**Product brief: stackable sintering boat for carbide rods**

**Who and why**
- Makers of cemented carbide rods for drills and end mills. Rods soften in the furnace, and then bow, roll or fuse to their neighbours.
- They need a reusable carrier plate (a "boat") that keeps rods straight and apart.

**Load**
- Rods from 2.5 mm across as sintered to 9.5 mm unsintered, up to 350 mm long. They shrink by about a fifth.
- At least 15 of the thickest rods a boat, none touching. More is worth money: a firing costs the same either way.
- Up to 4 kg of rods a boat.
- Rod support straight within 0.15 mm.

**Stack and furnace**
- Ten loaded boats within 210 mm, hearth to top rod, with at least 2 mm free above every rod.
- Usable hearth 400 x 220 mm, including any drift in the stack.
- Boats stack on the user's square-sawn graphite strips, 4.0 to 4.1 mm thick and 59.8 mm long, cut to any height.
- 1,600 °C in a carbon-lined hot zone; 1.3 mbar to atmospheric; hydrogen, argon, carbon monoxide, wax and cobalt vapour.

**Handling and service**
- Empty mass at most 1.2 kg.
- Users apply their own release wash.
- Worn boats must survive one 0.5 mm recut.

**Business**
- 2,000 a year, in batches.
- Factory cost at most €120.

**Maker**
- A furnace-parts shop with saws, routers, milling centres, lathes, grinders and sheet-metal equipment. It buys in refractory metals, technical ceramics, carbon products, pressing, firing and coating.

## Design

**What the furnace asks**

A rod goes in as pressed powder, loses its wax, softens and shrinks by a fifth. Its support must fit every diameter on the way down, let the rod slide, and be straight, because a soft rod copies what it lies on.

Nine loaded boats stand on the lowest one. At about 1.03 kg empty and 4 kg of rods each, that is 9 × 5.03 × 9.81 = 444 N, or 450 N with the strips. This load must bypass the rods. The other load case is lifting a full boat by its long edges.

**A support that fits a shrinking rod**

A flat plate with dividers gives each rod one line of contact and lets it roll. A round groove fits one diameter, and the rod leaves that diameter during firing. A V-groove holds any rod on two lines and brings it back to the middle after a knock, so I take V-grooves, open at both ends so that wax vapour can leave.

The angle is 90°. A 60° groove of the same width would be 8.3 mm deep instead of 4.8 mm. With the same graphite below it, the plate grows to 13.5 mm and about 1.3 kg, over the mass limit. Even with only 2 mm above the rods, ten boats then stand about 212 mm high, over the stack limit.

In the 90° groove, a 9.5 mm rod touches 0.354 × 9.5 = 3.4 mm above the root, well below the crest at 4.8 mm. A 2.5 mm rod still clears the root by 0.5 mm, so the root can stay as sharp as the cutter leaves it.

**How many rods**

At a 10 mm pitch, a 200 mm wide boat takes 17 grooves and two 15.2 mm rails. The thickest rods then lie 0.5 mm apart. An 11 mm pitch would open that gap to 1.5 mm but leave room for only 15 grooves between the same rails. Two more rods a boat are twenty more a stack for the same firing, so I take the narrow gap until bowed rods have been tried.

Each ridge keeps a 0.4 mm flat on its crest, because a knife edge in graphite crumbles. Both ends of every ridge are chamfered 2 mm at 45°, which removes the points that would chip first. The rims of both faces have a 0.3 mm edge break.

The length is 360 mm, which leaves 5 mm beyond each end of a 350 mm rod.

**Which material stays straight at 1,600 °C**

Molybdenum sheet takes up carbon in this hot zone and turns brittle. A thin alumina plate of this length is at risk of cracking when it heats or cools unevenly. Carbon-fibre composite would serve, but its price does not suit a €120 boat. Fine-grain isostatic graphite stands the heat and gases, machines easily and holds a narrow crest. It must cool under gas, because it burns in air when hot. It stays bare, since the user applies the wash.

**Thickness**

The plate is 10 mm thick, with 5.2 mm under the roots. Lifted by its edges with 39 N of rods and 10 N of its own weight, it sees about 1,400 N·mm at the middle groove. Over a 360 x 5.2 mm section that is 0.9 MPa, against a flexural strength near 50 MPa. The sharp roots are on the compressed side. Even if the same moment pulled one open as a crack 4.8 mm deep, it would see under 0.05 MPa·√m, against a toughness near 1.

Strength would allow less; the extra depth is there for recutting. Taking 0.5 mm off the top and cutting the grooves again leaves 4.7 mm and 1.1 MPa.

**Carrying the stack past the rods**

The strips stand on edge in slots in the rails, three to a rail, in rows 188 mm apart. Strips at the ends only would leave 240 mm unsupported, and a full boat would sag by about 0.06 mm along its grooves (5wL⁴/384EI, with w = 0.136 N/mm, E = 10 GPa and I = 10,500 mm⁴). That is more than a third of the straightness allowance. The middle pair cuts the free length to 90 mm, and sag falls with its fourth power.

Each slot is 60 mm long, 4.2 mm wide and 2.5 mm deep. A 4.0 mm strip has 0.2 mm of play across and, in the middle slot, along. A round cutter leaves round corners that would hold a square-sawn strip off the floor, so the closed corners are relieved at 0.6 mm radius, reaching 0.18 mm into the walls. The outer slots run out through the ends of the boat, which avoids a thin end wall. The six strips bear on 6 × 59.8 × 4 = 1,435 mm², so 450 N gives 0.3 MPa.

A flat underside would rest on the strips by friction alone, and the stack could walk. Under each slot there is therefore a seat 5 mm wide and 1.5 mm deep that drops over the strip below. The seats run 2 mm past each closed slot end, so that their 2 mm corners lie beyond the strip's ends. 6 mm of graphite remains between slot and seat.

For the thickest rods the strips are 13 mm high. Boats then repeat every 13 − 2.5 − 1.5 + 10 = 19 mm, with 9 mm between them. The rod stands 6.7 mm above the rails, which leaves 2.3 mm. Thinner rods can take lower strips.

**Milling it dry from slab**

Graphite cannot be moulded to these limits, so 2,000 a year are milled from sawn slab. Milling is dry, with dust extraction, because the pores would soak up coolant.

- A light skim of the top comes first, with the slab lying free. A vacuum table would pull the sawn bow flat, and it would spring back later.
- The skimmed face then goes down on the vacuum table for the underside, outline and seats.
- The boat is turned over and faced to thickness. Rails and crests lie in one plane, so one facing cut serves both.
- One 90° V cutter makes the ridge-end chamfers and then the grooves. Cutting the chamfers first keeps the groove exits from breaking out. Each groove gets a roughing pass and one unbroken finishing pass, so that no step is copied into a rod.
- A 3 mm end mill cuts the slots, and a 1 mm one relieves their corners.

Ganged cutters would pay only at far larger numbers. The strips are the user's own, so the only bought item is the graphite.

**Building a furnace load**

1. Dust the boat, apply the wash, keeping it out of the slots and seats, and let it dry.
2. Lay one rod in each groove, without overhang.
3. Stand six strips of one height in the slots.
4. Lower the next loaded boat until its seats drop over the strips, and repeat.

**Check against the brief**

- **Rod range:** met. Rods of 2.5 to 9.5 mm touch both flanks and clear the root.
- **At least 15 rods, none touching:** met for straight rods; 17 fit, 0.5 mm apart. Bowed unsintered rods are to be tested; if they touch, the pitch must go to 11 mm, which still holds 15.
- **4 kg of rods:** met, at 0.9 MPa, or 1.1 MPa after a recut, against about 50 MPa.
- **Straight within 0.15 mm:** underside and grooves are specified to 0.1 mm with the boat lying free. Hot and loaded, to be tested. If the middle strips stand low, sag can make it 0.1 + 0.06 = 0.16 mm, a miss, so how closely strip heights and slot depths must match has to be worked out before release.
- **Ten boats within 210 mm:** met. 9 × 19 + 10 + 6.7 = 188 mm.
- **2 mm above the rods:** met, at 2.3 mm with 13 mm strips.
- **Hearth 400 x 220 mm:** met. The weight on the strips holds them upright, so each boat can sit 0.6 mm sideways and 1.5 mm lengthwise off the one below. Over nine steps that is about 5 and 14 mm, against 10 and 20 mm of room on each side.
- **User's strips:** met for 4.0 to 4.1 mm, in 4.2 mm slots free of wash.
- **Mass 1.2 kg:** met. 572 cm³ × 1.8 g/cm³ = 1.03 kg.
- **1,600 °C and furnace gases:** met by the material, which out of air keeps its strength beyond 2,000 °C. Life in firings is to be tested.
- **One 0.5 mm recut:** met, with 4.7 mm left under the roots.
- **User's release wash:** met; the graphite is left bare for it.
- **2,000 a year:** to be tested. At an estimated 17 minutes a boat, machining takes about 570 hours.
- **€120:** not costed; the slab must be quoted and the machining priced before release. Plain graphite, one piece, a thin slab and a shared V cutter serve it.

Weak spots remain. Only friction holds rods lengthwise, so the boat must be carried level. The outer slots are open, so their strips can slide outwards if knocked. Unless a knock test on a loaded stack shows that friction holds them, these slots need end walls. The walls outside the slots and seats are 3.9 and 3.5 mm thick, and are likely to chip first. If they do so in the firing tests, the rows must move inwards, where 7.1 mm of rail is free.

design.py (build123d, millimetres) builds the pieces and their assembly, and ends with product, the parts list, where each made piece names the folder of its shop programs. Its other words: bodies: what moves as one, the first standing still; order: each copy with the way it comes from, and how far; carries: the load of its use; yearly: how many are made in a year; spec: the ratings, loads, sizes and flows of such a product.

FILE: design.py
"""V-groove graphite boat that keeps carbide rods straight while they are sintered."""
from math import radians, sqrt, tan

from build123d import *


LENGTH = 360
WIDTH = 200
THICKNESS = 10
FLATNESS = 0.1  # of the underside and along each groove, with the boat lying free
EDGE_BREAK = 0.3  # chamfer on the rims of both faces, against chipping

GROOVES = 17
PITCH = 10
GROOVE_ANGLE = 90  # seats rods on two lines, from 2.5 across as sintered to 9.5 unsintered
CREST = 0.4  # land on each ridge, level with the rails
RIDGE_CHAMFER = 2  # blunts both ends of each ridge
GROOVE_WIDTH = PITCH - CREST
GROOVE_DEPTH = GROOVE_WIDTH / 2 / tan(radians(GROOVE_ANGLE / 2))  # to the sharp root
GROOVE_SPAN = (GROOVES - 1) * PITCH  # first root to last

# Boats stack on the user's square-sawn graphite spacer strips, 4 x 59.8 and 13 high for the thickest rods
SLOTS = 3  # in each rail
SLOT_LENGTH = 60
SLOT_WIDTH = 4.2  # a strip has 0.2 of play, across and along
SLOT_DEPTH = 2.5
SLOT_ROWS = 188  # rail to rail
SLOT_PITCH = (LENGTH - SLOT_LENGTH) / (SLOTS - 1)
RELIEF_R = 0.6  # the square corners are relieved, so that a strip reaches the floor
RELIEF = RELIEF_R * sqrt(2)  # along each wall

SEAT_WIDTH = 5  # a seat under each slot drops over the strip below and locates the boat
SEAT_DEPTH = 1.5
SEAT_R = 2  # its round corners lie beyond the strip's ends
SEAT_LENGTH = SLOT_LENGTH + 2 * SEAT_R


def make_boat():
    top = Plane.XY.offset(THICKNESS)
    with BuildPart() as boat:
        # Plate
        with BuildSketch():
            Rectangle(WIDTH, LENGTH)
        extrude(amount=THICKNESS)
        chamfer(boat.edges().filter_by(Plane.XY), EDGE_BREAK)

        # Rod grooves, open at both ends
        with BuildSketch(Plane.XZ):
            with Locations((0, THICKNESS)), GridLocations(PITCH, 0, GROOVES, 1):
                Polygon((-GROOVE_WIDTH / 2, 0), (0, -GROOVE_DEPTH), (GROOVE_WIDTH / 2, 0), align=None)
        extrude(amount=LENGTH / 2, both=True, mode=Mode.SUBTRACT)

        # Chamfers across the ridge ends; the rails keep only their edge break
        with BuildSketch(Plane.YZ):
            with Locations((LENGTH / 2, THICKNESS)):
                Polygon((0, 0), (-RIDGE_CHAMFER, 0), (0, -RIDGE_CHAMFER), align=None)
            mirror(about=Plane.YZ)
        extrude(amount=GROOVE_SPAN / 2, both=True, mode=Mode.SUBTRACT)

        # Spacer slots; the outer ones run out through the ends
        with BuildSketch(top):
            with GridLocations(SLOT_ROWS, SLOT_PITCH, 2, SLOTS):
                Rectangle(SLOT_WIDTH, SLOT_LENGTH)
            with GridLocations(SLOT_ROWS, SLOT_PITCH, 2, SLOTS - 1):  # reliefs at both ends of each land
                with GridLocations(SLOT_WIDTH - RELIEF, SLOT_PITCH - SLOT_LENGTH + RELIEF, 2, 2):
                    Circle(RELIEF_R)
        extrude(amount=-SLOT_DEPTH, mode=Mode.SUBTRACT)

        # Stacking seats in the underside; the middle ones also locate lengthwise
        with BuildSketch():
            with GridLocations(SLOT_ROWS, SLOT_PITCH, 2, SLOTS):
                RectangleRounded(SEAT_WIDTH, SEAT_LENGTH, SEAT_R)
        extrude(amount=SEAT_DEPTH, mode=Mode.SUBTRACT)
    return boat.part


if __name__ == "__main__":
    assembly = Compound(children=[
        Location((0, 0, 0)) * make_boat(),  # Boat-1
    ])

product = {
    "name": "V-groove graphite sintering boat",
    "yearly": 2000,
    "pieces": {"Boat": {"folder": "boat", "material": "graphite", "finish": "graphite"}},
    "bodies": {"boat": ["Boat-1"]},
    "order": [{"put": ["Boat-1"]}],
    # 40 N of rods on the flanks and 450 N of nine loaded boats on the slot floors, as one load
    "carries": [{"on": ["Boat-1"], "newtons": 490}],
    "spec": {
        "size": [LENGTH, WIDTH, THICKNESS],
        "grams": 1030,
        "mates": [  # sized to the user's furnace and rods; no standard governs them
            ["Boat-1", "furnace hearth", [0, 0, 0], [0, 0, -1]],
            ["Boat-1", "carbide rod groove", [0, 0, THICKNESS], [0, 0, 1]],
            ["Boat-1", "spacer strip seat", [SLOT_ROWS / 2, 0, THICKNESS - SLOT_DEPTH], [0, 0, 1]],
            ["Boat-1", "spacer strip seat", [SLOT_ROWS / 2, 0, SEAT_DEPTH], [0, 0, -1]],
        ],
        "vacuum": ["Boat-1"],
        "mbar": 1.3,
        "bake_c": 1600,
        "range_c": [20, 1600],
        "wetted": ["Boat-1"],  # by furnace gases
        "meets": ["H2", "Ar", "CO"],
    },
}
